**Kick-off: benchtop automatic chemistry analyzer**

Small hospital and clinic laboratories still pipette blood chemistry by hand, because they lack floor space for a large analyzer. We will build them a benchtop automatic chemistry analyzer that doses, mixes, incubates, reads and cleans up unattended, under a separate computer. Expect 200 a year at a middle price.

**Work**
- 100 single-reagent tests an hour, with no disposable used up per test.
- At least 25 reagents of 12 ml each, and 30 sample tubes, 12 or 13 mm across and 75 mm long. The full load is 1.5 kg.
- Samples from 5 µl, with up to 350 µl of reagent.
- Reactions at 37 °C in rooms of 15 to 30 °C, ready 30 minutes after switching on.
- Absorbance at six or more wavelengths from 340 to 700 nm.
- Reagents go back to the laboratory's refrigerator after each session, so clearing them must be quick.

**Place**
- At most 510 mm wide, 450 mm deep and 510 mm high. A shelf above leaves 850 mm for opening it.
- At most 30 kg, for two people to lift.

**Connections**
- 230 V mains (100 to 240 V accepted) by an IEC C14 inlet, with an internal load of at most 150 W.
- RS-232 to the computer.
- Hoses and float-switch leads to the laboratory's own water and waste containers.

**Safety**
- Motion stops when the user opens the machine.
- 100 ml spilled over the reagents must not reach the drives.
- A hand leaning with 30 N on any fixed surface inside must not press it against anything that turns.
- It will be tested to IEC 61010-1.

**Making it**
We are a small instrument builder working in sheet metal and machining. Tooling money covers a few small moulds, but no steel moulds for the housing. Assembly is by hand.

## Design

**What an hour of tests asks for**

A hundred tests an hour give 36 s for each. In that time a probe must draw reagent, draw sample, dose, mix and rinse. A ten-minute reaction keeps 17 cuvettes busy, and others must be washing or ready. The heaviest loads are the 1.5 kg of bottles and tubes, which starts and stops at every test, and a 30 N hand on the inner surfaces.

**Three circles about one axis**

A reagent carousel beside a reaction ring is the obvious layout. Mine are 228 and 284 mm across, so side by side they need 512 mm. At the width limit only about 455 mm remains between the walls, and a diagonal layout needs about 415 mm of depth, where about 390 remain in front of the rear case. So the ring goes round the carousel: 30 bottles with necks on R76, 36 tubes on R103 and 81 cuvettes on R133.

A gantry could serve them, but its rails would cross the tray that the user loads. A swinging arm of 115 mm, 174 mm from the carousel's axis, reaches all three circles and its wash cup within 65° of turn.

**One post for two drives**

A fixed aluminium post carries the spindle in two 6001 bearings inside it, and the reaction hub in two 6808 outside it. Both therefore share one axis. A 30 N hand on the tray's rim makes 3.4 N m, or 44 N at each spindle bearing, 77 mm apart.

- **Carousel:** tray and load have about 0.015 kg m². Reaching 180°/s in 0.2 s takes 0.24 N m; a 42 mm stepper through 5:1 gives 0.95.
- **Reaction ring:** an estimated 0.85 kg at 120 mm takes 0.19 N m; 6:1 gives 1.1.

The tray lifts off a one-sided drive pin, so bottles and tubes go to the refrigerator together. A cooled carousel would add power that the 150 W does not have. Below the tray, a spun aluminium pan of about 140 ml reaches under the ring cover.

**A probe that must clear a 75 mm tube**

The rim of a standing tube is at 295.6 mm and the raised tip at 301, so 5.4 mm remains. The lift travels 120 mm, down to the cuvettes' floors. The whole post rises through a ball spline, which keeps the lift and swing motors under the deck.

- **Lift:** the arm and its carriage weigh about 4 N; the screw gives 29 N.
- **Swing:** even with all the turning 0.45 kg at the probe, 0.2 s to full speed takes 0.09 N m; 4:1 gives 0.75.

The stainless probe slides 5 mm against a light spring when it strikes, and its flag trips a fork.

**Metering, warming and reading**

A 6.48 mm plunger displaces 33 µl per millimetre. With a 1 mm lead and quarter steps, 5 µl is about 120 steps. At 6 bar the plunger needs 20 N, and its preload spring adds 18; the drive gives 120 N.

The cuvettes hang in a heated aluminium groove with about 1 mm of air on each side. The channel weighs 0.74 kg, so 22 K takes 0.74 × 900 × 22 / 40 W, or six minutes before losses. Air warms a cuvette slowly, so a 10 W preheater in the arm brings 350 µl up from 5 °C in about 5 s.

The light path is 6 mm. The beam lies 6 mm above the cuvette's floor and needs about 220 µl to cover it. Eight filters turn in a wheel of about 30 g; 0.1 s to full speed takes about 0.001 N m of the 0.03 available.

Cuvettes are washed in place at three stations and dried at a fourth. Four springs press the needles down with 8 N at most; the slide gives 60 N.

**A housing without large moulds**

- **Frame:** laser-cut aluminium plates on pillars of sawn and faced bar, with folded 1.9 mm steel walls. Milled seats locate the main pillars.
- **Cheeks and front:** vacuum-formed ABS, which asks for three simple hollow tools, 1.2° of draft and routed edges. Folded steel could not make their double curves.
- **Lid:** 4 mm acrylic, laser-cut and draped hot. It bends one way only, so a simple form is enough.
- **Arm cover, wash cover, handle:** printed nylon, at 200 of each a year.
- **Bottles and cuvette strips:** moulded, since 6,000 and 1,800 a year pay for small tools.
- **Deck:** routed ABS. Its 280 mm opening leaves 63 mm beside it, so an aluminium ring on four posts carries the rim.

The lid has about 2.3 N m of weight on its hinges. Two 40 N gas struts on a 15 mm lever bear 1.2 of it when shut, leaving about 3 N to lift at the lip.

**Bought parts, wires and water**

Motors, belts, bearings, ball spline, pumps, valves, lamp and supply are bought. The main board stands behind the inner wall, away from liquids, and an aluminium guard parts the mains from pumps and hoses. The probe's tube and the head's leads rise through the hollow post, with a free loop below. Two reed contacts sense the lid: one switches off all seven motor drivers, the other cuts their 24 V.

**Building and servicing it**

Base, supply and pumps come first, then the disc drive, dosing pump and arm as finished units. Walls, deck, board and rear panel follow, then cuvettes, front, tray, lid and arm head. For service, tray and ring cover lift out, two screws free the front shell, and it slides off four pins with the valves right behind it. The pumps are reached from the rear.

**Checked against the brief**

- **Size:** met. 460 × 405 × 460 mm, and 761 mm high open. The lid opens within the machine's own depth.
- **Mass:** estimated at 25 kg; to be weighed.
- **Capacity:** met. 30 bottles of over 14 ml and 36 tubes, about 1 kg in all.
- **Throughput:** to be tested. Eight lift strokes, the swings, two carousel turns and the plunger's moves add up to about 10 s of the 36, and warming the reagent may add 5.
- **No disposables:** met; the cuvettes are washed. Carry-over is to be tested.
- **Dosing:** range met, with 990 µl of stroke; accuracy at 5 µl to be tested.
- **37 °C and warm-up:** to be tested. Case air may run 4 to 6 K over the room, which leaves about 1 K at 30 °C. At 15 °C and 100 tests an hour, the channel must also stay warm through the heater's pauses.
- **Wavelengths:** met, eight from 340 to 700 nm.
- **Clearing reagents:** met, one lift of the tray.
- **Connections:** met. The overflow at the rear runs off by its weight, so it needs a hose of its own to a waste can below the bench.
- **Power:** met. With everything on, an estimated 6.2 A at 24 V would be 149 W, which leaves no real margin: a supply of 88% efficiency would draw 169 W for it. So the controller keeps the 40 W channel heater off while motors run; 109 W / 0.88 is 124 W.
- **Stopping when opened:** missed, because the raised arm may sink once its motor is off. The rest stops: a single contact could fail, so there are two, and each cuts all seven motors by itself. The carousel has no brake and would coast after a sudden cut, so each cut has its own timer, which delays it by 0.3 s, and the controller first brakes the carousel in 0.2 s. If the controller fails, the carousel still coasts to rest; for how long has to be worked out, and if a hand can reach it sooner, it needs a brake. There is no stop button.
- **Spill:** to be tested. The pan holds about 140 ml against 100, but only on a level bench, and splashes may pass its rim.
- **Leaning hand:** missed at the drip pan. With the tray out, 30 N on the pan's rim tips it over the 43 mm bearing cap on which it rests, and the ring's thumb screws pass less than 2 mm below. The rim needs a support from the deck; how it can bridge the turning ring has to be worked out. The ring cover is to be tested: the turning strips pass 2.5 mm under it.
- **IEC 61010-1:** to be tested.
- **Price:** not costed.

The weak spots follow from my choices, and all but the first stay open. Tubes 100 mm long do not fit. At the far end of its 120° range, the raised arm passes under the shut lid with an estimated 1 mm, which a draped lid may use up; the stations need only 65°, so the range must be cut to about 70°. The lift has no brake and relies on its motor's detent. If that slips with the lid open, a used needle sinks onto a hand, so a constant-force spring of about 4 N must carry the arm and carriage; where its drum and strip fit beside 120 mm of lift has to be worked out. The struts are also the lid's open stop: 18 N at the lip, 0.42 m from the hinge, becomes 320 N on their 23.5 mm lever, and may start to bend the inner wall. Until it has a stop of its own, the lid must not be forced back.

The model below still lacks the lift spring, the pan's support, the lid's stop and the shorter swing range: no release without them.

design.py (build123d, millimetres) builds the pieces and their assembly, and ends with product, the parts list, where each made piece names the folder of its shop programs. Part 1 of 5:

FILE: design.py
"""Benchtop automatic chemistry analyzer: one carousel inside a heated cuvette ring, a pipetting arm"""

import functools
import math

from build123d import *


def polar(r, angle, about=(0, 0)):
    return (about[0] + r * math.cos(math.radians(angle)), about[1] + r * math.sin(math.radians(angle)))


def ring_of(r, count, start=0):
    return [polar(r, start + k * 360 / count) for k in range(count)]


def square(side):
    return [(a * side / 2, b * side / 2) for a, b in ((1, 1), (-1, 1), (-1, -1), (1, -1))]


def pair(x, y):
    return [(x, y), (x, -y)]


# Stock
SHEET, PLATE, ARM_PLATE_T, THIN_PLATE, SHIM = 1.9, 6.35, 4.76, 3.04, 0.76
SETBACK = 2 * SHEET  # bends have a radius of one thickness
PITCH = {2.5: 0.45, 3: 0.5, 4: 0.7, 5: 0.8, 6.35: 0.907}  # metric coarse, and 1/4-28 UNF
CORE = {2.5: 2.05, 3: 2.5, 4: 3.3, 5: 4.2, 6.35: 5.5}
CLEAR = {2.5: 2.9, 3: 3.4, 4: 4.5, 5: 5.5}
SINK = {3: 6.8, 4: 9.1}  # ISO 10642 heads
PILOT = {2.9: 2.3, 3.5: 2.8}  # screws for plastics
CLINCH = {3: 4.2, 4: 5.4}  # holes for self-clinching nuts
TIGHT, BONDED = 0.02, 0.04  # a seat is so much smaller for a press fit, or larger for retaining compound
LEAD_IN, SEAT_DEPTH, SEAT_PLAY = 0.4, 1.5, 0.06  # pillars stand in milled seats
EDGE_BREAK = 0.3
DOWEL = 3  # ISO 2338
DOWEL_TIGHT, DOWEL_SLIP = DOWEL - TIGHT, DOWEL + 0.03

# Housing: from the side, every arc runs about one centre (y, z)
ARC = (52, 188)
FRONT_R, CHEEK_R, WALL_R = 281, 245, 241.5
CHEEK_STEPS = [(234, 21), (218, 24)]  # radius and height of the foot of each step
CHEEK_H, SKIN, FRONT_SKIN, DRAFT = 27, 3, 3.2, 1.2
INNER_X, FRONT_X = 203, 211.6
FOOT_H, DECK_Z, DECK_T = 15, 220, 4
BASE_Z = FOOT_H + PLATE
REAR_Y, PANEL_Y, INNER_Y = 171, 167.5, 140
BASE_FRONT_Y, DECK_FRONT_Y, FRONT_RIM_Y = -163.5, -205, -110
INNER_TOP_Z, ROOF_SLOPE, PANEL_TOP_Z = 419, 25, 404
FINGER_W, FINGER_H, FINGER_Y = 134, 24, -215
PORT_CORNER, PORT_FLOOR, PORT_Y = (110, 224), 9, 146
PORT_Z = [177 - 41 * k for k in range(4)]
FEET = [(x, y) for x in (-175, 175) for y in (-143, 145)]
FLANGE, FLANGE_X = 18, 193.5  # side wall's flanges and their screw line
WALL_SCREWS_Y, FLANGE_GAP_Y, PANEL_SCREWS_Z = (-95, -35, 105), (-15, 68), (50, 210, 365)
WALL_EDGE, GUSSET_W, GUSSET_Z = 12, 24, (366, 378, 413)  # the inner wall's side flanges deepen under the hinges
WALL_POSTS_Z, WALL_POST_L = (235, 390), PANEL_Y - INNER_Y - 2 * SHEET  # the inner wall is screwed on from behind
WALL_POST_D, HINGE_RAIL = 10, (397, 19, 6)  # the rail lies on the upper posts
LEDGE_X, LEDGE_W, LEDGE_PAD = (-185, 85), 14, 2  # under the deck's rear edge
LOW_BLOCKS, HIGH_BLOCKS = [(-70, 70), (-70, 190), (70, 60)], [(157.5, 260), (157.5, 360)]  # cheek fixings
BLOCK_L = CHEEK_H - SKIN - SHEET - 0.15
RIB_T, RIB_SCREWS = 8, [polar(205, a, ARC) for a in (181, 212)]
RIB_PIN_D, RIB_SLOT_PLAY, RIB_SIDE_PLAY, RIB_PRONG = 8, 0.2, 0.3, 15  # the front shell slides off four pins like a drawer
BRACKETS_Y = (-120, 10, 120)  # deck supports
DECK_BLOCK_SCREWS = [(-15, -198), (15, -198)]  # under the ring's tab: these two alone lock the front shell

# Lid
LID_R, LID_T, LID_X, RETURN_R, LIP_R, LIP_T, BACK_T = 272, 4, 210, 246, 280, 5, 14
LID_OPEN, LID_SPAN = 83, 103.4
LEAF_T, HINGE_L, HINGE_X, HINGE_SCREWS = 1.5, 50, 138, 15
HINGE = (INNER_Y - LEAF_T / 2, 423)
HINGE_R = math.dist(HINGE, ARC)
HINGE_ANGLE = math.degrees(math.atan2(HINGE[1] - ARC[1], HINGE[0] - ARC[0]))
FIXED_LEAF_HOLE, MOVING_LEAF_HOLE = 12.5, 10.5
STRUT_X, STRUT_FOOT, STRUT_HEAD, STRUT_EYE, BUSH_L = 194, (28, 396), (-4, 27), 8, 5
STRUT_BARREL, STRUT_STROKE = 72, 40  # the lid uses 35 of the stroke
STRUT_PAD_T, BRACKET_FOOT_T, BRACKET_EAR_T = 4.76, 6, 7
MAGNET_X, MAGNET, REED, REED_Y = 100, (10, 4, 3), (23, 7, 6), -218.5  # one on each side; the magnet lies along the reed and centred over it, 10 from its axis
PAD_X = 190  # rubber pads

# Carousel
CENTRE = (0, -44)
TRAY_R, TIER_T, TIER_GAP, TRAY_Z, TRAY_ANGLE = 114, 4, 20, 218, 63.5
UPPER_Z = TRAY_Z + TIER_T + TIER_GAP
BOTTLES, BOTTLE_IN, BOTTLE_OUT, BOTTLE_GAP, BOTTLE_H = 30, 39, 86, 3, 42.5
NECK_R, NECK_D, NECK_H, NECK_SHOULDER, BOTTLE_WALL = 76, 11, 10, (0.6, 2), 0.8
BOTTLE_POCKET = 2.5
BOTTLE_SEAM, BOTTLE_TONGUE, BOTTLE_DRAFT = BOTTLE_H - 1, 1.5, 0.6
SAMPLES, SAMPLE_R, SAMPLE_D = 36, 103, 13.4  # for tubes of 12 or 13 x 75; longer ones don't pass under the probe
TIER_POSTS, HUB_SCREWS, HUB_PILOT = ring_of(109.5, 3, 85), pair(0, 14), 20
HANDLE_L, HANDLE_H, HANDLE_SCREWS = 66, 14, [(-27, 0), (27, 0)]
COVER_IN, COVER_R, TAB_R, TAB_ANGLE, OPENING_R, COVER_T = 115.5, 148, 161, 27, 140, 4
COVER_SPIGOT, TAB_UNDERCUT = 2, (7, 2)
DECK_RING_R, DECK_RING_ARM_R, DECK_RING_Z = 162, 23.5, DECK_Z - DECK_T - PLATE  # under the rim of the deck's opening
DECK_POST_D, DECK_POST_R, DECK_POST_ANGLES, EAR_L, EAR_W = 10, 155, (65, 135, 225, 315), 70, 24  # the ring's posts stand on ears of the drive plate
TUBE_BUSH = (10, 12, 6)  # the wash head's tubes slide through the ring in these
DECK_POSTS = [polar(DECK_POST_R, a) for a in DECK_POST_ANGLES]
DECK_SCREWS = [polar(144.5, a) for a in (50, 115, 180, 245, 295, 335)]  # under the ring cover

# Drives of the carousel and the reaction ring
PILLAR_L, DRIVE_PILLAR_D = 100, 16
DRIVE_Z = BASE_Z + PILLAR_L
DRIVE_TOP = DRIVE_Z + PLATE
DRIVE_PILLARS = [(-90, -66), (90, -66), (-62, 95), (50, 85)]
SMALL_TEETH, CAROUSEL_TEETH, REACTION_TEETH, SWING_PINION, SWING_TEETH = 20, 100, 120, 18, 72  # GT2
CAROUSEL_MOTOR, REACTION_MOTOR = (86.3, 0), (0, 84)  # belts of 300 and 320
NEMA17, NEMA14, NEMA11, MOTOR_PILOT = 31, 26, 23, 22  # bolt squares
POST_Z, POST_TOP, POST_FLANGE_T = 122, 207, 5.5
POST_SCREWS, CAP_SCREWS = ring_of(24, 4, 45), ring_of(17, 3, 90)
HUB_Z, WHEEL_Z, HUB_BOLTS = 146, 203, ring_of(31, 4, 45)
HUB_DOWELS, HUB_DOWEL_DEPTH = [polar(31, a) for a in (0, 160)], 5.5  # not opposite, so that wheel and code disc go on one way only
DOWEL_SLOT_TRAVEL, PULLEY_DOWEL_HOLE = 0.8, 3.2  # wheel and code disc take the second dowel in a slot; the pulley is centred by its spigot alone
CAP_T, CAP_COLLAR, PAN_T = 3.5, (24, 5), 1.21
SPINDLE_Z, DRIVE_PIN_Z, DRIVE_PIN_L, DRIVE_PIN_END = 96, TRAY_Z + 7, 14, 9  # the pin stands out on one side only
FORK_GAP = 6.7  # mounting face of a fork to the middle of its slot
REACTION_DISC_R, CAROUSEL_DISC_R, DISC_SCREWS = 52, 46, ring_of(13, 3)

STRIPS, PER_STRIP, CUVETTE_R = 9, 9, 133
CUVETTE_STEP = 360 / (STRIPS * PER_STRIP)
CUVETTE_PATH, CUVETTE_W, CUVETTE_H, CUVETTE_WALL, STRIP_T = 6, 5, 26, 1, 1.5
STRIP_SCREW_R, STRIP_PEGS = 121, [polar(120, a) for a in (-14, 14)]
FIN_R, FIN_ANGLE, FIN = 123, 9, (8, 1.4, 8)
CUVETTE_ROOT, FIN_ROOT = CUVETTE_WALL / 2, FIN[1] / 2  # acrylic cracks at a sharp corner
CUVETTE_MOUTH = CUVETTE_ROOT + CUVETTE_WALL
CHANNEL_IN, CHANNEL_OUT, GROOVE_W, CHANNEL_Z, GROOVE_Z, CHANNEL_TOP = 124, 142, 10, 170, 177, 202
CHANNEL_POSTS, CHANNEL_POST_D, GROOVE_DRAIN = ring_of(CUVETTE_R, 3, 90), 14, polar(CUVETTE_R, 104)
HEATER_T, CUT_OUT, CUT_OUT_ANGLE, NTC, NTC_ANGLE = 1, (8, 16, 4), 135, (5, 10, 3), 115
FOAM_T, FOAM_H = 6, 30  # lagging round the channel, wash slide and arm plate leave room
LAGGING = {"inner": (CHANNEL_IN - HEATER_T - FOAM_T, -160, 146), "rear": (CHANNEL_OUT, 55, 162), "front": (CHANNEL_OUT, 196, 340)}  # inside radius, and the angles of its ends
BEAM_Z, FILTER_R, FILTERS = 187, 24, ring_of(24, 9, 90)[:8]
LAMP_X, LAMP_L, LAMP_SCREWS, LAMP_FEET = -89, 32, [(-10, 0), (10, 0)], [(-97, 0), (-113, 0)]
LAMP_DOWELS = [(-93, 6), (-117, -6)]
FILTER_X, FILTER_BOX_T, FILTER_BOX_W, FILTER_SCREWS = -143, 13, 72, square(60)
FILTER_FEET, FILTER_DOWELS = (pair(FILTER_X - FILTER_BOX_T / 2, y) for y in (22, 16))
FILTER_Z = BEAM_Z - FILTER_R

# Pipetting arm
ARM, ARM_L, ARM_ANGLE, SWING, LIFT = (161, 21), 115, 117.5, 120, 120
HEAD_Z, HEAD_W, HEAD_H, HEAD_WALL, ARM_POST_D = 390, 27, 35, 1.2, 13
HEAD_NOSE_X, HEAD_NOSE_SLOPE, HEAD_NOSE_BLEND = 104, 25, 20  # the cover's far end falls away to pass under the shut lid
ARM_BEAM_Z, ARM_BEAM_T, ARM_BEAM_W = 392, 10, 20
HEAD_SCREWS, LEVEL_SCREWS, LEVEL_BOARD, CRASH_X = [(16, 7), (93, -7)], [(25, 0), (79, 0)], (62, 18), 102.5
LEVEL_BOARD_X = sum(x for x, _ in LEVEL_SCREWS) / 2
NEEDLE_D, NEEDLE_SEAT, NEEDLE_WALL, PROBE_TIP_Z, PROBE_GIVE = 1.6, 1.65, 0.3, 301, 5
TIP_D, TIP_WALL, TIP_L, TIP_SEAT, PROBE_BEVEL = 1, 0.25, 14, 4, 40
PROBE_TOP, PROBE_BEND, PROBE_LEG = 22.5, 7, 16  # over the beam the probe turns into its preheater
PROBE_FOOT = PROBE_TIP_Z + TIP_L - TIP_SEAT - ARM_BEAM_Z
PROBE_L = PROBE_TOP - PROBE_FOOT
PREHEATER, PREHEATER_NUT = (26, 10, 6), 6
GUIDE_D, GUIDE_BORE, GUIDE_DROP, GUIDE_FLANGE, GUIDE_GROOVE = 10, 5, 11, 1.5, (9.2, 3.15)  # 80 of the probe stand free, for tubes 74 deep
GUIDE_FLANGE_D, GUIDE_BUSH_L = 12, 4
SPRING_SEAT = ARM_BEAM_T + GUIDE_FLANGE - GUIDE_BUSH_L
PROBE_FLAG_D, PROBE_FLAG_T, CRASH_GAP, CRASH_LIGHT = 9, 3.5, 13, (3.2, 17)  # the fork's light passes beside the probe, 2 over the flag
SPRING_D, SPRING_WIRE, SPRING_L, SPRING_FREE, SPRING_COILS = 4.5, 0.4, 15, 19, 17  # 0.8 N at rest, 1.2 N where the fork trips
CARRIAGE_T, CARRIAGE_WEB, LINEAR_L, HOME_GAP, BUMPER_L = 26, 8, 24, 1, 8  # the arm's drives
ARM_PLATE_Z = BASE_Z + BUMPER_L + LIFT + CARRIAGE_T + HOME_GAP
ARM_PLATE_TOP = ARM_PLATE_Z + ARM_PLATE_T
ARM_PILLARS, ARM_PILLAR_D, LIFT_ROD_D = [(-12, 94), (30, -20), (-42, 27)], 12, 8
LIFT_SCREW, LIFT_ROD, LIFT_FORK, LIFT_LEAD = (17, 62), (24, 30), (-8.5, 34), 12
SWING_MOTOR_ANGLE, SWING_CENTRES, FORK_SPACER, SWING_FORK_GAP = 124, 73, 18, 8.7
SWING_MOTOR = polar(SWING_CENTRES, SWING_MOTOR_ANGLE)
HOUSING_SCREWS, FOOT_BEARING_SCREWS = ring_of(26.5, 3, 0), [polar(13.4, a) for a in (140, 320)]
CARRIAGE_TOP = ARM_PLATE_Z - HOME_GAP
SLEEVE_Z, SLEEVE_L, SWING_PULLEY_Z = 177.5, 36, 198
CUP = polar(ARM_L, ARM_ANGLE)
CUP_D, CUP_TOP, CUP_FOOT, CUP_BASIN, THROTTLE = 20, 224, 10, 14, 0.5  # the throttle passes 2 ml/s at 1 bar
BARB_SEAT, BARB_BORE, WIDE_BARB_SEAT, WIDE_BARB_BORE = 4.1, 1.8, 5.1, 3.5
WELL_D, WELL_WALL, WELL_SOCKET, WELL_SEAT, WELL_FLOOR_Z, WEIR_Z = 8, 1, 8.1, 6, 179, 208
MOAT_Z, CUP_OVERFLOW_Z = 187, 197.5  # the drain's lower edge lies on the moat's floor, and the overflow 10 under the weir
CUP_DRAIN_Z = MOAT_Z + BARB_BORE / 2


def swing_to(radius):
    """The swing that brings the probe from its wash cup onto a circle of the carousel."""
    d = math.dist(ARM, CENTRE)
    toward = math.degrees(math.atan2(CENTRE[1] - ARM[1], CENTRE[0] - ARM[0])) % 360
    return toward - math.degrees(math.acos((d * d + ARM_L**2 - radius**2) / (2 * d * ARM_L))) - ARM_ANGLE


def station(radius):
    """Where the probe's arc crosses that circle, as an angle about the carousel's axis."""
    x, y = polar(ARM_L, ARM_ANGLE + swing_to(radius), ARM)
    return math.degrees(math.atan2(y - CENTRE[1], x - CENTRE[0]))


DOSING_ANGLE = station(CUVETTE_R)
DOSING_HOLE = polar(CUVETTE_R, DOSING_ANGLE)
BEAM_ANGLE = DOSING_ANGLE + 26 * CUVETTE_STEP
REAGENT_TURN = station(NECK_R) - TRAY_ANGLE + 10 * 360 / BOTTLES
SAMPLE_TURN = station(SAMPLE_R) - TRAY_ANGLE + 21 * 360 / SAMPLES

# Wash head and its cover
WASH_ANGLE = DOSING_ANGLE - 14.5 * CUVETTE_STEP
HOOD_IN, HOOD_OUT, HOOD_W, HOOD_H, HOOD_WALL = 118, 168, 78, 104, 2
HOOD_SCREWS, HOOD_HOOK, TUBE_SLOTS = pair(HOOD_OUT + 5, 10), 4.5, pair(149, 29)
WASH_R, WASH_STROKE, WASH_LEAD, WASH_HEAD_Z, WASH_HEAD_T = 170, 45, 4, 276, 10
WASH_STATIONS = [k * CUVETTE_STEP for k in (-1.5, -0.5, 0.5, 1.5)]  # three wash, the last one dries
HOLDER_HOLES = ring_of(1.4, 3, 180)  # for the suction, fill and overflow needles
SUCKER_L, SUCKER_BEVEL, FILLER_L, SKIMMER_L = 69, 15, 50, 46  # the overflow needle keeps the water 3.5 under a cuvette's rim
DRYER, DRYER_GAP, DRYER_BEVEL = (5.55, 4.55, 12), 0.2, 0.5  # the drying block has 0.15 a side at a cuvette's floor
DRYER_FLAT, DRYER_FLAT_Z, DRYER_KEY_PLAY, WASH_HEAD_W = 2.2, -1, 0.04, 42  # a dowel along a flat keeps the block square to the cuvette
HOLDER_D, NEEDLE_GIVE, NEEDLE_PRESS = 6, 4, 1  # at the end of the stroke the tips stand on the floors, pressed back by 1
NEEDLE_SPRING_D, NEEDLE_SPRING_WIRE, NEEDLE_SPRING_L, NEEDLE_SPRING_FREE, NEEDLE_SPRING_COILS = 8, 0.5, 10, 15, 6  # 1.1 to 1.9 N
CUVETTE_FLOOR = WHEEL_Z + THIN_PLATE - CUVETTE_H + CUVETTE_WALL
NEEDLE_TOP = CUVETTE_FLOOR - NEEDLE_PRESS + WASH_STROKE + SUCKER_L

# Screw slide, shared by the wash head and the dosing pump
SLIDER_T, SLIDER_W, GUIDES, OUTPUT_X, OUTPUT_D, SOCKET = 22, 46, pair(0, 17), -18, 6.5, 6
NUT_SCREWS, NUT_POCKET, SLIDE_FORK_X, BRIDGE_T = [(-7, 0), (7, 0)], 7, 18, 10
PUMP, PUMP_STROKE, PUMP_LEAD, PUMP_PILLAR_L, PUMP_PILLARS = (30, 128), 30, 1, 40, pair(0, 29)
WASH_ROD_L, PUMP_ROD_L = (SLIDER_T + stroke + HOME_GAP for stroke in (WASH_STROKE, PUMP_STROKE))
WASH_POSTS, PLUNGER = pair(OUTPUT_X, 8), [(OUTPUT_X, 0)]
PLUNGER_L, BARREL_L, BARREL_D, BARREL_FLANGE, BARREL_INLET, BARREL_SCREWS = 56, 53, 18, 20, 13, pair(0, 12.5)
BARREL_FLANGE_D, PORT_DEPTH, PORT_THREAD_L, PORT_BORE = 32, 8, 6.5, 1.5  # 1/4-28 flat-bottom ports
FLUSH_VALVE_D, FLUSH_VALVE_L = 14, 32
GLAND_D, GLAND_H, SEAL_D, SEAL_L, SEAL_FLANGE = 12, 1.5, 9.5, 3, 0.5
PRELOAD_X, PRELOAD_PIN_Z, ANCHOR_EYE = -28, 18, 8
PRELOAD_D, PRELOAD_WIRE, PRELOAD_FREE, PRELOAD_COILS = 8, 0.9, 45, 36  # 4.4 to 18 N
PRELOAD_L = PUMP_PILLAR_L + PLATE + PUMP_STROKE + PRELOAD_PIN_Z - DOWEL / 2 - ANCHOR_EYE

# Supply, pumps, valves and rear panel (x, z)
SUPPLY, SUPPLY_SCREWS, SUPPLY_SPACER = (-126, 55), pair(-33, 39) + pair(33, 39), 6
GUARD_X, GUARD_Y, GUARD_TOP, GUARD_W, GUARD_SCREWS = -75.5, (-34, PANEL_Y - 1), 112, 104, [(-65, 5), (-65, 105)]
WATER_PUMP, WASTE_PUMP, PUMP_FEET = (85, 50), (128, 143), [(-20, 0), (20, 0)]
VALVES, DRAIN_VALVE, VALVE_PITCH, WATER_COILS, DRAIN_COILS = (-50, -144), (30, -144), 20, 2, 4  # valves and manifolds stand right behind the front shell
SPLITTERS, SPLITTER_FEET = [(155, -156 + 13 * k) for k in range(3)], pair(0, 28)  # fill, suction, overflow
COLLECTOR, COLLECTOR_FEET, SPOUT_Z, SPOUT_HOLE = (-21, 146), [(-22, 0), (22, 0)], 8, 12  # spills run off by their weight, through the rear panel
INLET, EARTH, HOST, FAN, FAN_SCREWS = (-130, 95), (-83, 95), (-165, 150), (-45, 150), square(50)
VENTS, VENT_PITCH, VENT_Z, FAN_SLOTS = 24, 12, 365, [(FAN[0] + 7.5 * k, FAN[1]) for k in range(-3, 4)]
BASE_EARTH, WALL_EARTH = (-142, 160), (180, 268)
INLET_SCREWS, HOST_SCREWS = [(-20, 0), (20, 0)], pair(0, 12.5)
MAIN_BOARD, MAIN_BOARD_Z, WELD_BUSH_L = (330, 100), 300, 6
LOOM_Z, LOOM_SCREWS = 236, [(-172, 0), (172, 0)]
MAIN_SCREWS = [(x, y) for x in (-156, -60, 60, 156) for y in (-32, 44)]
PLUG_NAMES = ["photometer", "filter motor", "lid sensor", "host", "supply", "temperature", "heater", "lamp", "fan", "carousel fork", "reaction fork", "reaction motor", "dosing fork", "dosing motor",
              "valves", "carousel motor", "water pump", "swing motor", "arm", "wash motor", "wash fork", "swing fork", "lift fork", "waste pump", "lift motor", "water level", "waste level"]
PLUGS = {name: 156 - 12 * k for k, name in enumerate(PLUG_NAMES)}  # along the main board's lower edge
AMP_PLUG, LEVEL_PLUG, CRASH_PLUG, PROBE_PAD = (-17, 0), (-17, 0), (18, 4), (19, -5)
AMP_BOARD, AMP_BOARD_Z, BOARD_T, BOARD_GAP = (70, 22), 27, 1.6, 3

LOW = (Align.CENTER, Align.CENTER, Align.MIN)


def turn(*profile):
    """Adds the solid of a profile of (radius, z) about Z."""
    with BuildSketch(Plane.XZ) as section:
        Polygon(*profile, align=None)
    revolve(section.sketch, Axis.Z)


def drill(points, d, z0, z1, plane=Plane.XY):
    with Locations(*[plane * Pos(x, y, min(z0, z1)) for x, y in points]):
        Cylinder(d / 2, abs(z1 - z0), align=LOW, mode=Mode.SUBTRACT)


def drill_point(points, d, z, way, plane=Plane.XY):
    with Locations(*[plane * Pos(x, y, z) * Rot(90 - 90 * way, 0, 0) for x, y in points]):
        Cone(d / 2, 0, d / 2 / math.tan(math.radians(70)), align=LOW, mode=Mode.SUBTRACT)


def tap_blind(points, d, z, depth, plane=Plane.XY):
    """Blind tapped holes from the face at z; a negative depth goes down."""
    way = math.copysign(1, depth)
    floor = z + depth + way * 3 * PITCH[d]
    drill(points, d, z, z + depth, plane)
    drill(points, CORE[d], z, floor, plane)
    drill_point(points, CORE[d], floor, way, plane)


def countersink(points, d, z, depth):
    """Holes for countersunk screws from the face at z; a negative depth goes down."""
    drill(points, CLEAR[d], z, z + depth)
    with Locations(*[Pos(x, y, z) * Rot(180 * (depth < 0), 0, 0) for x, y in points]):
        Cone(SINK[d] / 2, 0, SINK[d] / 2, align=LOW, mode=Mode.SUBTRACT)


def lead_in(points, d, z, way, plane=Plane.XY):
    """Chamfers the mouths of holes that go up (1) or down (-1) from the face at z."""
    with Locations(*[plane * Pos(x, y, z) * Rot(90 - 90 * way, 0, 0) for x, y in points]):
        Cone(d / 2 + LEAD_IN, d / 2, LEAD_IN, align=LOW, mode=Mode.SUBTRACT)


def seat(points, d, z, depth):
    """Holes with a lead-in from the face at z; a negative depth goes down."""
    drill(points, d, z, z + depth)
    lead_in(points, d, z, math.copysign(1, depth))


def ream_blind(points, d, z, depth, plane=Plane.XY):
    """Blind dowel holes from the face at z; a negative depth goes down."""
    way, pilot = math.copysign(1, depth), DOWEL - 0.2
    floor = z + depth + way * 0.7
    drill(points, d, z, z + depth, plane)
    drill(points, pilot, z, floor, plane)
    drill_point(points, pilot, floor, way, plane)
    lead_in(points, d, z, way, plane)


def holes(points, d):
    with Locations(*points):
        Circle(d / 2, mode=Mode.SUBTRACT)


def placed(at, points):
    return [tuple((at * Pos(x, y)).position)[:2] for x, y in points]


def rounded(*corners):
    """A face through corners (x, y) or (x, y, radius)."""
    with BuildSketch() as s:
        Polygon(*[c[:2] for c in corners], align=None)
        for x, y, r in (c for c in corners if len(c) > 2 and c[2] > 0):
            fillet(s.vertices().sort_by_distance((x, y, 0))[0], r)
    face = s.face()
    return face if face.normal_at().Z > 0 else -face


def sector(r0, r1, a0, a1):
    with BuildSketch() as s:
        with BuildLine():
            inner, outer = (CenterArc((0, 0), r, a0, a1 - a0) for r in (r0, r1))
            Line(inner @ 0, outer @ 0)
            Line(inner @ 1, outer @ 1)
        make_face()
    face = s.face()
    return face if face.normal_at().Z > 0 else -face


def motor_slots(at, bolts=NEMA17, travel=4):
    """Slots along x for a motor's pilot and screws, to tension its belt."""
    with Locations(at):
        SlotCenterToCenter(travel, MOTOR_PILOT + 0.4, mode=Mode.SUBTRACT)
        with Locations(*square(bolts)):
            SlotCenterToCenter(travel, CLEAR[3], mode=Mode.SUBTRACT)


def fold(web, flanges):
    """Adds a sheet with its flanges: (start, end, angle, face). A bend begins at the web's edge start-end, which has the web on its left;
    a positive angle folds up, about a radius of one thickness. The face is drawn with x along that edge, and runs out toward -y from the end of the bend."""
    extrude(web, SHEET, dir=(0, 0, 1))
    for start, end, angle, face in flanges:
        along = Vector(*end) - Vector(*start)
        edge = Plane(start, x_dir=along, z_dir=(0, 0, 1)).location
        height = SETBACK if angle > 0 else -SHEET
        cut = Face(Wire.make_polygon([(0, 0, 0), (along.length, 0, 0), (along.length, 0, SHEET), (0, 0, SHEET)]))
        axis = Axis((0, 0, height), (-angle, 0, 0))
        add(edge * Solid.revolve(cut, abs(angle), axis))
        add(edge * Solid.extrude(face, (0, 0, SHEET)).rotate(axis, abs(angle)))


def flange(length, width, corner=2):
    return rounded((0, 0), (0, SETBACK - width, corner), (length, SETBACK - width, corner), (length, 0))


def arc_y(radius, z):
    return ARC[0] - math.sqrt(radius**2 - (z - ARC[1]) ** 2)


def arc_z(radius, y):
    return ARC[1] + math.sqrt(radius**2 - (y - ARC[0]) ** 2)


# Where the units stand
DISC_AT = Pos(*CENTRE)
WASH_TURN = Rot(0, 0, WASH_ANGLE)
WASH_AT = DISC_AT * WASH_TURN
WASH_SLIDE_AT = WASH_AT * Pos(WASH_R, 0, DRIVE_TOP)
PUMP_SLIDE_AT = Pos(*PUMP, BASE_Z + PUMP_PILLAR_L + PLATE) * Rot(0, 0, 180)
ARM_AT = Pos(*ARM)
HEAD_AT = Pos(*ARM, ARM_BEAM_Z) * Rot(0, 0, ARM_ANGLE)
SWING_MOTOR_AT = Pos(*SWING_MOTOR) * Rot(0, 0, SWING_MOTOR_ANGLE)
TRAY_AT = DISC_AT * Rot(0, 0, TRAY_ANGLE)
RING_AT = DISC_AT * Rot(0, 0, DOSING_ANGLE)
OPTICS_TURN = Rot(0, 0, BEAM_ANGLE - 180)
OPTICS_AT = DISC_AT * OPTICS_TURN
FILTER_AT = OPTICS_AT * Plane((FILTER_X, 0, FILTER_Z), x_dir=(0, -1, 0), z_dir=(-1, 0, 0)).location
LAMP_AT = OPTICS_AT * Plane((LAMP_X, 0, BEAM_Z), x_dir=(0, 1, 0), z_dir=(1, 0, 0)).location
SIDE = Plane.YZ.location
INNER_AT = Plane((0, INNER_Y, 0), x_dir=(-1, 0, 0), z_dir=(0, 1, 0)).location
PANEL_AT = Plane((0, PANEL_Y + SHEET, 0), x_dir=(1, 0, 0), z_dir=(0, -1, 0)).location
MAIN_BOARD_PLACE = INNER_AT * Pos(0, MAIN_BOARD_Z, SHEET + WELD_BUSH_L)
LOOM_BAR_AT = INNER_AT * Pos(0, LOOM_Z, SHEET + WELD_BUSH_L)
FRONT_AT = Pos(0, FRONT_RIM_Y, DECK_Z) * Rot(90 - DRAFT, 0, 0)
HINGE_AT = SIDE * Pos(*HINGE) * Rot(0, 0, HINGE_ANGLE - LID_OPEN)
LID_AT = HINGE_AT * Pos(-HINGE_R, 0)
STRUT_TOP = tuple((HINGE_AT * Pos(*STRUT_HEAD)).position)[1:]
STRUT_L = math.dist(STRUT_TOP, STRUT_FOOT)
STRUT_AT = SIDE * Pos(*STRUT_FOOT) * Rot(0, 0, math.degrees(math.atan2(STRUT_TOP[1] - STRUT_FOOT[1], STRUT_TOP[0] - STRUT_FOOT[0])))
FORK_EARS, UPRIGHT_EARS, SWING_EARS = pair(-5.5, 9.5), pair(0, 9.5), [(-7, 0), (-17.5, 0)]
REACTION_FORK = Rot(0, 0, DOSING_ANGLE + 46 * CUVETTE_STEP - 180) * Pos(-REACTION_DISC_R - 1.5, 0)  # it sees a window at each stop, before the needles go down
CAROUSEL_FORK = Rot(0, 0, station(SAMPLE_R) + 12 * 360 / SAMPLES - 180) * Pos(-CAROUSEL_DISC_R - 1.5, 0)
SWING_FORK = Rot(0, 0, SWING_MOTOR_ANGLE - 180) * Pos(-35.5, 0)
LIFT_FORK_AT = Pos(*LIFT_FORK)
WASTE_PUMP_AT = Pos(*WASTE_PUMP) * Rot(0, 0, 90)
VALVES_AT, DRAIN_VALVE_AT, *SPLITTER_PLACES = (Pos(*xy, BASE_Z) * Rot(0, 0, 90) for xy in (VALVES, DRAIN_VALVE, *SPLITTERS))
COLLECTOR_AT = Pos(*COLLECTOR, BASE_Z)


# ---------------------------------------------------------------- Chassis and covers


def make_base_plate():
    with BuildPart() as p:
        with BuildSketch():
            with Locations((0, (BASE_FRONT_Y + PANEL_Y) / 2)):
                RectangleRounded(2 * INNER_X - 0.4, PANEL_Y - BASE_FRONT_Y, 4)
            with Locations((-60, -70)), GridLocations(16, 0, 9, 1):  # air inlet
                SlotOverall(60, 7, rotation=90, mode=Mode.SUBTRACT)
        extrude(amount=PLATE)
        drill(FEET, 5, 0, PLATE)
        drill(placed(DISC_AT, DRIVE_PILLARS), CLEAR[5], 0, PLATE)
        drill([(s * FLANGE_X, y) for s in (-1, 1) for y in WALL_SCREWS_Y], CLEAR[4], 0, PLATE)
        drill(placed(ARM_AT, ARM_PILLARS + [LIFT_ROD]) + placed(PUMP_SLIDE_AT, PUMP_PILLARS), CLEAR[4], 0, PLATE)
        drill(placed(Pos(*SUPPLY), SUPPLY_SCREWS), CLEAR[3], 0, PLATE)
        drill(FLUID_FEET + GUARD_SCREWS, 3, 0, PLATE)
        drill([BASE_EARTH, ANCHOR], 4, 0, PLATE)
        seat(placed(DISC_AT, DRIVE_PILLARS), DRIVE_PILLAR_D + SEAT_PLAY, PLATE, -SEAT_DEPTH)
        seat(placed(ARM_AT, ARM_PILLARS), ARM_PILLAR_D + SEAT_PLAY, PLATE, -SEAT_DEPTH)
        seat(placed(ARM_AT, [LIFT_ROD]), LIFT_ROD_D + SEAT_PLAY, PLATE, -SEAT_DEPTH)
    return p.part


def valve_feet(coils):
    return pair(0, coils * VALVE_PITCH / 2 + 4)


ANCHOR = placed(PUMP_SLIDE_AT, [(PRELOAD_X, 0)])[0]
FLUID_FEET = [xy for at in (Pos(*WATER_PUMP), WASTE_PUMP_AT) for xy in placed(at, PUMP_FEET)]
FLUID_FEET += placed(VALVES_AT, valve_feet(WATER_COILS)) + placed(DRAIN_VALVE_AT, valve_feet(DRAIN_COILS)) + placed(COLLECTOR_AT, COLLECTOR_FEET)
FLUID_FEET += [xy for at in SPLITTER_PLACES for xy in placed(at, SPLITTER_FEET)]


def side_wall_sheet(side):
    """The inner face of a cheek, with flanges for the base and the rear panel; side 1 is the right."""
    corner = (PANEL_Y - SETBACK, BASE_Z + SETBACK)
    toe, top = (arc_y(WALL_R, BASE_Z) + 1, corner[1]), (corner[0], arc_z(WALL_R, PANEL_Y) - 1)
    with BuildSketch() as web:
        with Locations(ARC):
            Circle(WALL_R)
        with Locations(corner):
            Rectangle(500, 500, align=(Align.MAX, Align.MIN), mode=Mode.INTERSECT)
        holes(LOW_BLOCKS + HIGH_BLOCKS, 3.9)
        if side > 0:
            holes([(PORT_Y, z) for z in PORT_Z], 10.2)
    edges = [(toe, (FLANGE_GAP_Y[0], corner[1])), ((FLANGE_GAP_Y[1], corner[1]), corner), (corner, top)]
    return web.face(), [(start, end, -90 * side, flange(math.dist(start, end), FLANGE)) for start, end in edges]


def side_wall(side):
    with BuildPart() as p:
        fold(*side_wall_sheet(side))
        drill(RIB_SCREWS, CLINCH[4], 0, SHEET)
        drill([STRUT_FOOT], CLEAR[4], 0, SHEET)
        z = SHEET / 2 - side * (INNER_X + SHEET / 2 - FLANGE_X)
        drill([(y, z) for y in WALL_SCREWS_Y], CLINCH[4], -BASE_Z, -BASE_Z - SHEET, Plane.XZ)
        drill([(h, z) for h in PANEL_SCREWS_Z], CLINCH[4], PANEL_Y - SHEET, PANEL_Y, Plane.YZ)
        drill([(h, z) for h in WALL_POSTS_Z], CLEAR[4], PANEL_Y - SHEET, PANEL_Y, Plane.YZ)
    return p.part


def make_right_wall():
    return side_wall(1)


def make_left_wall():
    return side_wall(-1)


def deck_bracket_sheet():
    return rounded((-15, -SETBACK), (-15, -20, 2), (15, -20, 2), (15, -SETBACK)), [((15, -SETBACK), (-15, -SETBACK), 90, flange(30, 16))]


def make_deck_bracket():
    """Spot-welded to a side wall; the deck lies on it"""
    with BuildPart() as p:
        fold(*deck_bracket_sheet())
    return p.part


LEDGE_Z = DECK_Z - DECK_T - LEDGE_PAD


def inner_wall_sheet():
    x, foot, top, side_top = INNER_X - 0.3 - SETBACK, LEDGE_Z + SHEET, INNER_TOP_Z - SETBACK, GUSSET_Z[2]
    with BuildSketch() as web:
        with Locations((0, foot)):
            Rectangle(2 * x, top - foot, align=(Align.CENTER, Align.MIN))
    edge, gusset, high = SETBACK - WALL_EDGE, SETBACK - GUSSET_W, side_top - foot
    fall = gusset * math.tan(math.radians(ROOF_SLOPE))
    side = [(0, 0, 0), (0, edge, 2), (GUSSET_Z[0] - foot, edge, 4), (GUSSET_Z[1] - foot, gusset, 4), (high + fall, gusset, 2), (high, 0, 0)]
    reach = (PANEL_Y + SHEET - INNER_Y - SETBACK) / math.cos(math.radians(ROOF_SLOPE)) - 0.5
    roof = rounded((0, 0), (0, -2), (-SETBACK, -6), (-SETBACK, -reach, 1), (2 * x + SETBACK, -reach, 1), (2 * x + SETBACK, -6), (2 * x, -2), (2 * x, 0))
    ledge = ((-LEDGE_X[1], foot), (-LEDGE_X[0], foot), -90, flange(LEDGE_X[1] - LEDGE_X[0], LEDGE_W))
    return web.face(), [ledge, ((x, foot), (x, side_top), 90, rounded(*side)), ((-x, side_top), (-x, foot), 90, rounded(*[(high - u, v, r) for u, v, r in side])), ((x, top), (-x, top), 90 + ROOF_SLOPE, roof)]


HINGE_HOLES = [s * HINGE_X + d for s in (1, -1) for d in (-HINGE_SCREWS, HINGE_SCREWS)]
CASE_HINGE_SCREWS = [(x, HINGE[1] - FIXED_LEAF_HOLE) for x in HINGE_HOLES]
WALL_POSTS = [(s * FLANGE_X, z) for s in (1, -1) for z in WALL_POSTS_Z]


def make_inner_wall():
    """Back of the work space and roof of the electronics case; all that it carries is welded to its back."""
    with BuildPart() as p:
        fold(*inner_wall_sheet())
        drill(CASE_HINGE_SCREWS, CLEAR[3], 0, SHEET)
    return p.part


HINGE_RAIL_Z = WALL_POSTS_Z[1] + (WALL_POST_D + HINGE_RAIL[1]) / 2


def make_hinge_rail():
    """Welded behind the inner wall: it takes the hinges' screws, and carries the struts' thrust out to the posts"""
    with BuildPart() as p:
        Box(*HINGE_RAIL, align=LOW)
        drill([(x, z - HINGE_RAIL_Z) for x, z in CASE_HINGE_SCREWS], 3, 0, HINGE_RAIL[2])
    return p.part


def make_wall_post():
    """Welded to the inner wall and screwed to a side wall's flange"""
    with BuildPart() as p:
        r = WALL_POST_D / 2
        turn((0, 0), (r - 0.4, 0), (r, 0.4), (r, WALL_POST_L - 0.4), (r - 0.4, WALL_POST_L), (0, WALL_POST_L))
        tap_blind([(0, 0)], 4, WALL_POST_L, -11)
    return p.part


def make_loom_bar():
    """Each lead is tied to it below its plug"""
    with BuildPart() as p:
        with BuildSketch():
            RectangleRounded(2 * LOOM_SCREWS[1][0] + 10, 10, 3)
            holes(LOOM_SCREWS + [(x + 6, 0) for x in (*PLUGS.values(), min(PLUGS.values()) - 12)], CLEAR[3])
        extrude(amount=SHEET)
    return p.part


def supply_guard_sheet():
    front, rear, low, top = GUARD_Y[0] + SETBACK, GUARD_Y[1], BASE_Z + SETBACK, GUARD_TOP - SETBACK
    web = rounded((front, low), (rear, low), (rear, top), (front, top))
    feet = [((y - 30, low), (y + 30, low), 90, flange(60, 16)) for _, y in GUARD_SCREWS]
    end = ((front, top - 2), (front, low + 2), -90, flange(top - low - 4, GUARD_W, 4))
    roof = ((INNER_Y, top), (front + 2, top), -90, flange(INNER_Y - front - 2, GUARD_W, 4))
    return web, [*feet, roof, end]


def make_supply_guard():
    """A bulkhead with roof and end wall: it parts the supply and all mains terminals from the pumps and hoses"""
    with BuildPart() as p:
        fold(*supply_guard_sheet())
        drill([(y, x - GUARD_X) for x, y in GUARD_SCREWS], CLEAR[3], -BASE_Z, -BASE_Z - SHEET, Plane.XZ)
    return p.part


def make_rear_panel():
    """Mains inlet, earth stud, host socket, fan, vents and the overflow's spout"""
    with BuildPart() as p:
        with BuildSketch():
            with Locations((0, (FOOT_H + PANEL_TOP_Z) / 2)):
                RectangleRounded(2 * INNER_X - 0.6, PANEL_TOP_Z - FOOT_H, 2)
            holes([(s * FLANGE_X, z) for s in (-1, 1) for z in PANEL_SCREWS_Z], CLEAR[4])
            holes(WALL_POSTS, 9)
            holes([(COLLECTOR[0], BASE_Z + SPOUT_Z)], SPOUT_HOLE)
            with Locations((0, VENT_Z)), GridLocations(VENT_PITCH, 0, VENTS, 1):
                SlotOverall(40, 4, rotation=90, mode=Mode.SUBTRACT)
            for at in FAN_SLOTS:
                with Locations(at):
                    SlotOverall(2 * round(math.sqrt(28**2 - math.dist(at, FAN) ** 2)), 4.5, rotation=90, mode=Mode.SUBTRACT)
            holes(placed(Pos(*FAN), FAN_SCREWS), CLEAR[4])
            with Locations(INLET):  # IEC 60320 C14 module
                RectangleRounded(28, 48, 1, mode=Mode.SUBTRACT)
            with Locations(HOST):  # D-sub 9
                RectangleRounded(11, 19.4, 1, mode=Mode.SUBTRACT)
            holes(placed(Pos(*HOST), HOST_SCREWS), CLEAR[3])
        extrude(amount=SHEET)
        drill([EARTH], 4, 0, SHEET)
        drill(placed(Pos(*INLET), INLET_SCREWS), CLINCH[3], 0, SHEET)
    return p.part


def cheek_body(wall=0, below=0):
    """A cheek as a solid, less a wall all round; it stands on its open edge."""
    lean, step = math.tan(math.radians(DRAFT)), CHEEK_STEPS[1][1] - CHEEK_STEPS[0][1]
    shift = wall * math.tan(math.atan(2) / 2)
    corners = [(0, -below), (CHEEK_R - wall + below * lean, -below), (CHEEK_R - wall - (CHEEK_STEPS[0][1] - wall) * lean, CHEEK_STEPS[0][1] - wall, 3 - wall)]
    for r, h in CHEEK_STEPS:
        corners += [(r + 0.5 - shift, h - wall, 1 + wall), (r + 0.5 - step / 2 - shift, h + step - wall, 1.5 - wall)]
    with BuildPart() as p:
        revolve(Plane.XZ * rounded(*corners, (0, CHEEK_H - wall)), Axis.Z)
    with BuildPart() as cut:
        add(Pos(*ARC) * Rot(0, 0, -45) * p.part)
        split(bisect_by=Plane((REAR_Y - wall, 0, 0), z_dir=(1, 0, lean)), keep=Keep.BOTTOM)
        split(bisect_by=Plane((0, FOOT_H + wall, 0), z_dir=(0, -1, lean)), keep=Keep.BOTTOM)
    return cut.part


def port_recess(wall=0):
    with BuildPart() as p:
        for z in (PORT_FLOOR - wall, 40):
            grown = wall + (z - CHEEK_H) * math.tan(math.radians(4))
            with BuildSketch(Plane.XY.offset(z)):
                with Locations((PORT_CORNER[0] + 100, PORT_CORNER[1] - 150)):
                    RectangleRounded(200 + 2 * grown, 300 + 2 * grown, 12 + grown)
        loft(ruled=True)
        fillet(p.faces().sort_by(Axis.Z)[0].edges(), 2 + wall)
    return p.part


def cheek_form(side, wall=0, below=0):
    return cheek_body(wall, below) - port_recess(wall) if side > 0 else cheek_body(wall, below)


CHEEK_RELIEF, CHEEK_RELIEF_CORNER = FRONT_X + 0.3 - INNER_X, (FRONT_RIM_Y - 3, DECK_Z + 0.3)


def cheek(side):
    with BuildPart() as p:
        add(cheek_form(side))
        add(cheek_form(side, SKIN, 1), mode=Mode.SUBTRACT)
        with Locations(CHEEK_RELIEF_CORNER):  # the front shell tucks in here
            Box(100, 220, CHEEK_RELIEF, align=(Align.MAX, Align.MAX, Align.MIN), mode=Mode.SUBTRACT)
        if side > 0:
            drill([(PORT_Y, z) for z in PORT_Z], 16, 0, PORT_FLOOR)
        else:
            mirror(about=Plane.YZ, mode=Mode.REPLACE)
    return p.part


def make_right_cheek():
    return cheek(1)


def make_left_cheek():
    return cheek(-1)


def make_cheek_block():
    """Cemented into a cheek"""
    with BuildPart() as p:
        r = PILOT[3.5] / 2
        turn((r + 0.5, 0), (7.5, 0), (8, 0.5), (8, BLOCK_L - 0.5), (7.5, BLOCK_L), (r, BLOCK_L), (r, 0.5))
    return p.part


FRONT_TOE = arc_y(FRONT_R, FOOT_H)
FRONT_TRIM_TOP, FRONT_TRIM_BOTTOM = (-7, FRONT_RIM_Y - DECK_FRONT_Y), (-201, 50)  # y of each cut's edge, and its depth from the rim


def front_form(wall=0, below=0):
    """The front shell as a solid, less a wall all round; it stands on its rim, and its top lies level in the product."""
    lean, front = math.tan(math.radians(DRAFT)), wall * FRONT_SKIN / SKIN
    with BuildPart() as p:
        with BuildSketch(Plane.YZ):
            with Locations(ARC):
                Circle(FRONT_R - front)
            Polygon((-300, DECK_Z - wall), (-300, FOOT_H + wall + 2 * lean * (FRONT_TOE + 300)), (-60, FOOT_H + wall + 2 * lean * (FRONT_TOE + 60)), (-60, DECK_Z - wall), align=None, mode=Mode.INTERSECT)
        extrude(amount=FRONT_X + 10, both=True)
        for s in (-1, 1):
            split(bisect_by=Plane((s * (FRONT_X - wall), FRONT_RIM_Y, 0), z_dir=(s, -lean, 0)), keep=Keep.BOTTOM)
        fillet(p.edges().filter_by(lambda e: e.center().Y < -70), 2.6 if wall else 4.5)
    with BuildPart() as recess:
        with Locations((0, FINGER_Y + front, DECK_Z - FINGER_H - wall)):
            Box(FINGER_W + 2 * wall, 60, 60, align=(Align.CENTER, Align.MAX, Align.MIN))
        fillet(recess.edges(), 11 + wall)
    with BuildPart() as dished:
        add(p.part)
        add(recess.part, mode=Mode.SUBTRACT)
        fillet(new_edges(p.part, recess.part, combined=dished.part), 1.6 if wall else 3)
    with BuildPart() as body:
        add(FRONT_AT.inverse() * dished.part)
        split(bisect_by=Plane.XY.offset(-below), keep=Keep.TOP)
    return body.part


def make_front_shell():
    with BuildPart() as p:
        add(front_form())
        add(front_form(SKIN, 1), mode=Mode.SUBTRACT)
        for (y, depth), edge in ((FRONT_TRIM_TOP, Align.MIN), (FRONT_TRIM_BOTTOM, Align.MAX)):  # routed back for the deck and the base
            with Locations((0, y)):
                Box(3 * FRONT_X, 30, depth, align=(Align.CENTER, edge, Align.MIN), mode=Mode.SUBTRACT)
            for s in (-1, 1):  # the inner edge of the cut is broken
                with Locations(Pos(s * (FRONT_X - SKIN), y) * Rot(0, -s * DRAFT, 0) * Rot(0, 0, 45)):
                    Box(0.4, 0.4, depth, align=LOW, mode=Mode.SUBTRACT)
    return p.part


GLUE_LINE = 0.18

def make_front_rib():
    """Cemented into each end of the front shell; it slides onto two pins in the side wall, and carries the deck's corner"""
    (high_y, high_z), (low_y, low_z) = RIB_SCREWS
    top, foot = DECK_Z - DECK_T - RIB_SLOT_PLAY / 2, BASE_Z + 10
    with BuildPart() as p:
        with BuildSketch():
            Polygon((-FRONT_R, foot), (BASE_FRONT_Y, foot), (low_y + RIB_PRONG, low_z - RIB_PRONG), (low_y + RIB_PRONG, low_z + RIB_PRONG),
                    (high_y + RIB_PRONG, high_z - RIB_PRONG), (high_y + RIB_PRONG, top), (-FRONT_R, top), align=None)
            with Locations(ARC):
                Circle(FRONT_R - FRONT_SKIN - GLUE_LINE, mode=Mode.INTERSECT)
            with Locations(*[(y + RIB_PRONG - 1, z) for y, z in RIB_SCREWS]):
                SlotCenterToCenter(2 * RIB_PRONG, RIB_PIN_D + RIB_SLOT_PLAY, mode=Mode.SUBTRACT)
            fillet(vertices().filter_by(lambda v: min(math.dist((v.X, v.Y), pin) for pin in RIB_SCREWS) > RIB_PIN_D), 3)
        extrude(amount=RIB_T)
    return p.part


DECK_BLOCK, DECK_BLOCK_BEVEL = (50, 20, 12), 1
DECK_BLOCK_Y = FINGER_Y + FRONT_SKIN + GLUE_LINE + DECK_BLOCK[1] / 2


def make_deck_block():
    """Cemented behind the finger recess; it slides under the deck's front edge and is screwed to it"""
    with BuildPart() as p:
        with BuildSketch():
            RectangleRounded(*DECK_BLOCK[:2], 2)
        extrude(amount=DECK_BLOCK[2])
        chamfer(p.faces().sort_by(Axis.Z)[-1].edges(), DECK_BLOCK_BEVEL)
        drill([(x, y - DECK_BLOCK_Y) for x, y in DECK_BLOCK_SCREWS], 4, 0, DECK_BLOCK[2])
    return p.part


def make_deck_post():
    return pillar(DECK_POST_D, DECK_RING_Z - DRIVE_TOP, 4)


def make_deck_ring():
    """Carries the rim of the deck's opening on four posts"""
    with BuildPart() as p:
        with BuildSketch():
            Circle(DECK_RING_R)
            holes([(0, 0)], 2 * OPENING_R)
            holes(placed(DISC_AT.inverse(), [ARM]), 2 * DECK_RING_ARM_R)
            with Locations((0, DECK_BLOCK_Y - CENTRE[1])):
                Rectangle(DECK_BLOCK[0] + 4, DECK_BLOCK[1] + 1, mode=Mode.SUBTRACT)
            fillet(vertices().filter_by(lambda v: abs(v.Y) > 1), 2)
            holes(placed(WASH_TURN * Pos(WASH_R, 0), WASH_POSTS), 9)
            holes(placed(WASH_TURN, TUBE_SLOTS), TUBE_BUSH[1] + 0.1)
            with Locations(*placed(WASH_TURN, pair(OPENING_R - 9, HOOD_W / 2 - 2))):  # for the wash cover's hooks
                SlotOverall(20, 7, rotation=WASH_ANGLE, mode=Mode.SUBTRACT)
        extrude(amount=PLATE)
        countersink(DECK_POSTS, 4, PLATE, -PLATE)
        drill(DECK_SCREWS, 3, 0, PLATE)
    return p.part


def make_deck():
    with BuildPart() as p:
        with BuildSketch():
            wide, x, nose, y = FRONT_X - 2, INNER_X - 0.2, arc_y(CHEEK_R, DECK_Z) - 0.6, DECK_FRONT_Y + 0.3
            add(rounded((-wide, y), (wide, y), (wide, nose), (x, nose, 1.7), (x, INNER_Y - 0.3), (-x, INNER_Y - 0.3), (-x, nose, 1.7), (-wide, nose)))
            holes([CENTRE], 2 * OPENING_R)
            holes([ARM], 18)
            holes(placed(ARM_AT, [CUP]), CUP_D + 1)
            holes(placed(WASH_SLIDE_AT, WASH_POSTS), 8)
            holes(placed(WASH_AT, TUBE_SLOTS), 11)
        extrude(amount=DECK_T)
        countersink(DECK_BLOCK_SCREWS + placed(DISC_AT, DECK_SCREWS), 3, DECK_T, -DECK_T)
        drill(placed(WASH_AT, HOOD_SCREWS), 4, 0, DECK_T)
    return p.part


def make_ring_cover():
    """Lies over the cuvettes; the wash cover stands in its gap, and the tab is its grip."""
    with BuildPart() as p:
        with BuildSketch():
            Circle(COVER_R)
            add(sector(COVER_R - 5, TAB_R, 270 - TAB_ANGLE, 270 + TAB_ANGLE))
            fillet(vertices().filter_by(lambda v: abs(math.hypot(v.X, v.Y) - COVER_R) < 0.1 and v.Y < 0), 3.5)
        extrude(amount=COVER_T)
        extrude(sector(TAB_R - TAB_UNDERCUT[0], TAB_R + 1, 180, 360), TAB_UNDERCUT[1], mode=Mode.SUBTRACT)  # a fingertip gets under the tab
        Cylinder(OPENING_R - 0.3, COVER_SPIGOT, align=(Align.CENTER, Align.CENTER, Align.MAX))
        drill([(0, 0)], 2 * COVER_IN, -COVER_SPIGOT, COVER_T)
        drill([DOSING_HOLE], 6, -COVER_SPIGOT, COVER_T)
        with Locations(WASH_TURN * Pos(COVER_R - 20, 0)):
            Box(80, HOOD_W + 0.6, 10, mode=Mode.SUBTRACT)
    return p.part


def hood_body(wall=0):
    with BuildPart() as p:
        with BuildSketch(Plane.XY.offset(-wall)):
            y, x = HOOD_W / 2 - wall, HOOD_OUT - wall
            add(rounded((90, -y), (x, -y, 22 - wall), (x, y, 22 - wall), (90, y)))
        extrude(amount=HOOD_H)
        fillet(p.faces().sort_by(Axis.Z)[-1].edges().filter_by(lambda e: e.center().X > 91), 6 - wall)
        drill([(0, 0)], 2 * (HOOD_IN + wall), -5, HOOD_H)
    return p.part


def make_wash_cover():
    with BuildPart() as p:
        add(hood_body())
        with BuildSketch():
            with Locations((HOOD_OUT + 3, 0)):
                RectangleRounded(13, 30, 4)
            holes(HOOD_SCREWS, CLEAR[3])
        extrude(amount=2.5)
        add(hood_body(HOOD_WALL), mode=Mode.SUBTRACT)
        rim, under = math.sqrt(OPENING_R**2 - (HOOD_W / 2) ** 2) - 0.5, -DECK_T - 0.3
        for s in (-1, 1):  # hooks under the rim of the deck's opening
            with BuildSketch(Plane.XZ.offset(s * (HOOD_W / 2 - 2))):
                add(rounded((rim - 7, 8), (rim - 7, under - 3.5, 2), (rim + HOOD_HOOK, under - 3.5, 1), (rim + HOOD_HOOK, under, 1), (rim, under), (rim, 8)))
            extrude(amount=2, both=True)
    return p.part


# ---------------------------------------------------------------- Lid: drawn about the centre of its arc, x toward the hinge


def make_lid_shell():
    with BuildPart() as p:
        extrude(sector(LID_R - LID_T, LID_R, 0, LID_SPAN), LID_X, both=True)
    return p.part


def make_lid_return():
    with BuildPart() as p:
        with BuildSketch():
            add(sector(RETURN_R, LID_R - LID_T, 0, LID_SPAN - 0.8))
        extrude(amount=LID_T)
    return p.part


def back_edge(z):
    """Where the lid's back meets the inside of the shell, from the hinge."""
    return round(math.sqrt((LID_R - LID_T) ** 2 - (z + LEAF_T / 2) ** 2) - HINGE_R - 0.06, 2)


BACK_SECTION, BACK_L = [(3.5, 0), (back_edge(0), 0), (back_edge(BACK_T), BACK_T), (3.5, BACK_T)], 2 * (LID_X - LID_T)


def make_lid_back():
    """Closes the rear edge and carries the hinges; stiff enough to spread their moment along the shell and into both returns."""
    with BuildPart() as p:
        with BuildSketch(Plane.XZ):
            Polygon(*BACK_SECTION, align=None)
        extrude(amount=BACK_L / 2, both=True)
        drill([(MOVING_LEAF_HOLE, y) for y in HINGE_HOLES], CLEAR[3], 0, BACK_T)
    return p.part


def make_lid_lip():
    """The grip along the front edge."""
    with BuildPart() as p:
        Box(LIP_R - LID_R, 2 * LID_X, LIP_T, align=LOW)
        with BuildSketch():  # the magnets' slots
            with Locations(*pair(0, MAGNET_X)):
                Rectangle(MAGNET[1] + 0.1, MAGNET[0] + 0.1)
        extrude(amount=LIP_T, mode=Mode.SUBTRACT)
    return p.part


BRACKET_X = STRUT_X - STRUT_EYE / 2 - BUSH_L


def strut_bracket(side):
    """The foot lies on the lid's back, under the hinge screws; the ear carries the strut's upper eye."""
    near, far, tail = 4, 16, HINGE_X - HINGE_L / 2 + 4
    x, z = STRUT_HEAD[0], STRUT_HEAD[1] - LEAF_T / 2 - BACK_T
    r = z - BRACKET_FOOT_T
    with BuildPart() as p:
        with Locations(((near + far) / 2, side * (tail + BRACKET_X) / 2)):
            Box(far - near, BRACKET_X - tail, BRACKET_FOOT_T, align=LOW)
        with BuildSketch(Plane.XZ.offset(-side * BRACKET_X)):
            add(rounded((far, z - r), (near + 2, z + r, 6), (x - r, z + r, 6), (x - r, z - r, 6)))
        extrude(amount=side * BRACKET_EAR_T)
        drill([(MOVING_LEAF_HOLE, side * HINGE_X + d) for d in (-HINGE_SCREWS, HINGE_SCREWS)], 3, 0, BRACKET_FOOT_T)
        drill([(x, z)], 4, -side * BRACKET_X, -side * (BRACKET_X - BRACKET_EAR_T), Plane.XZ)
    return p.part


def make_left_strut_bracket():
    return strut_bracket(1)


def make_right_strut_bracket():
    return strut_bracket(-1)


def make_strut_bush():
    """Stands a strut's eye off its wall; the screw's head keeps the eye on the journal."""
    with BuildPart() as p:
        top = BUSH_L + STRUT_EYE + 0.2
        turn((2.1, 0), (5.7, 0), (6, 0.3), (6, BUSH_L), (2.97, BUSH_L), (2.97, top - 0.3), (2.67, top), (2.1, top))
    return p.part


def make_strut_pad():
    """Spot-welded behind the side wall; it spreads the strut's pull and takes its screw"""
    with BuildPart() as p:
        Cylinder(16, STRUT_PAD_T, align=LOW)
        drill([(0, 0)], 4, 0, STRUT_PAD_T)
    return p.part


# ---------------------------------------------------------------- Carousel


def wedge(grow=0):
    """Plan of a reagent bottle, about the carousel's axis."""
    half = lambda r: r * math.tan(math.pi / BOTTLES) - BOTTLE_GAP / 2 + grow
    near, far = BOTTLE_IN - grow, BOTTLE_OUT + grow
    return rounded((near, -half(near), 2 + grow), (far, -half(far), 2 + grow), (far, half(far), 2 + grow), (near, half(near), 2 + grow))


def bottle_form(wall=0):
    """A bottle as a solid up to its seam, less a wall."""
    with BuildPart() as p:
        with BuildSketch(Plane.XY.offset(BOTTLE_SEAM)):
            add(Pos(-NECK_R) * wedge(-wall))
        extrude(amount=wall - BOTTLE_SEAM, taper=BOTTLE_DRAFT)
        fillet(p.faces().sort_by(Axis.Z)[0].edges(), 1.2 - wall)
    return p.part


def make_reagent_bottle():
    """Holds 15 ml. Too narrow to blow with its neck at one end: it is moulded open, and its top is welded on."""
    with BuildPart() as p:
        add(bottle_form())
        add(bottle_form(BOTTLE_WALL), mode=Mode.SUBTRACT)
    return p.part


def neck(wall=0):
    """The neck as a solid, less a wall; outside it flares into the shoulder."""
    r, root, top, lean = NECK_D / 2 - wall, BOTTLE_H - BOTTLE_SEAM, BOTTLE_H + NECK_H - BOTTLE_SEAM, math.tan(math.radians(BOTTLE_DRAFT))
    flare, rise = NECK_SHOULDER
    foot = [(r, 0)] if wall else [(r + flare, 0), (r + flare, root), (r + flare / 2, root + flare / 2), (r, root + rise)]
    return Pos(0, 0, BOTTLE_SEAM) * revolved((0, 0), *foot, (r - lean * NECK_H, top), (0, top))


def make_bottle_top():
    with BuildPart() as p:
        with BuildSketch(Plane.XY.offset(BOTTLE_SEAM)):
            add(Pos(-NECK_R) * wedge())
        extrude(amount=BOTTLE_H - BOTTLE_SEAM)
        add(neck())
        shoulder = p.faces().filter_by(Plane.XY).sort_by(Axis.Z)[1]
        fillet(shoulder.outer_wire().edges(), 0.3)
        with BuildSketch(Plane.XY.offset(BOTTLE_SEAM)):  # tongue of the shear joint, drawn as it is after welding
            add(Pos(-NECK_R) * wedge(-BOTTLE_WALL))
        extrude(amount=-BOTTLE_TONGUE, taper=BOTTLE_DRAFT)
        with BuildSketch(Plane.XY.offset(BOTTLE_SEAM)):
            add(Pos(-NECK_R) * wedge(-2 * BOTTLE_WALL))
        extrude(amount=-BOTTLE_TONGUE, mode=Mode.SUBTRACT)
        add(neck(BOTTLE_WALL), mode=Mode.SUBTRACT)
    return p.part


def tier_blank():
    with BuildSketch() as s:
        Circle(TRAY_R)
        holes([(0, 0)], HUB_PILOT + 0.2)
        holes(HUB_SCREWS, CLEAR[3])
        holes(TIER_POSTS, CLEAR[2.5])
    return s.sketch


def bottle_pocket():
    return wedge(-0.2)


def make_lower_tier():
    """The bottles stand in its pockets; the round bottoms of the sample tubes centre in its holes."""
    with BuildPart() as p:
        with BuildSketch():
            add(tier_blank())
            holes(ring_of(SAMPLE_R, SAMPLES), 8)
        extrude(amount=TIER_T)
        with BuildSketch(Plane.XY.offset(TIER_T)):
            with PolarLocations(0, BOTTLES):
                add(bottle_pocket())
        extrude(amount=-BOTTLE_POCKET, mode=Mode.SUBTRACT)
    return p.part


def make_upper_tier():
    with BuildPart() as p:
        with BuildSketch():
            add(tier_blank())
            holes(ring_of(SAMPLE_R, SAMPLES), SAMPLE_D)  # 12 and 13 mm sample tubes
            holes(HANDLE_SCREWS, CLEAR[3])
            with PolarLocations(0, BOTTLES):
                add(wedge(0.25), mode=Mode.SUBTRACT)
        extrude(amount=TIER_T)
    return p.part
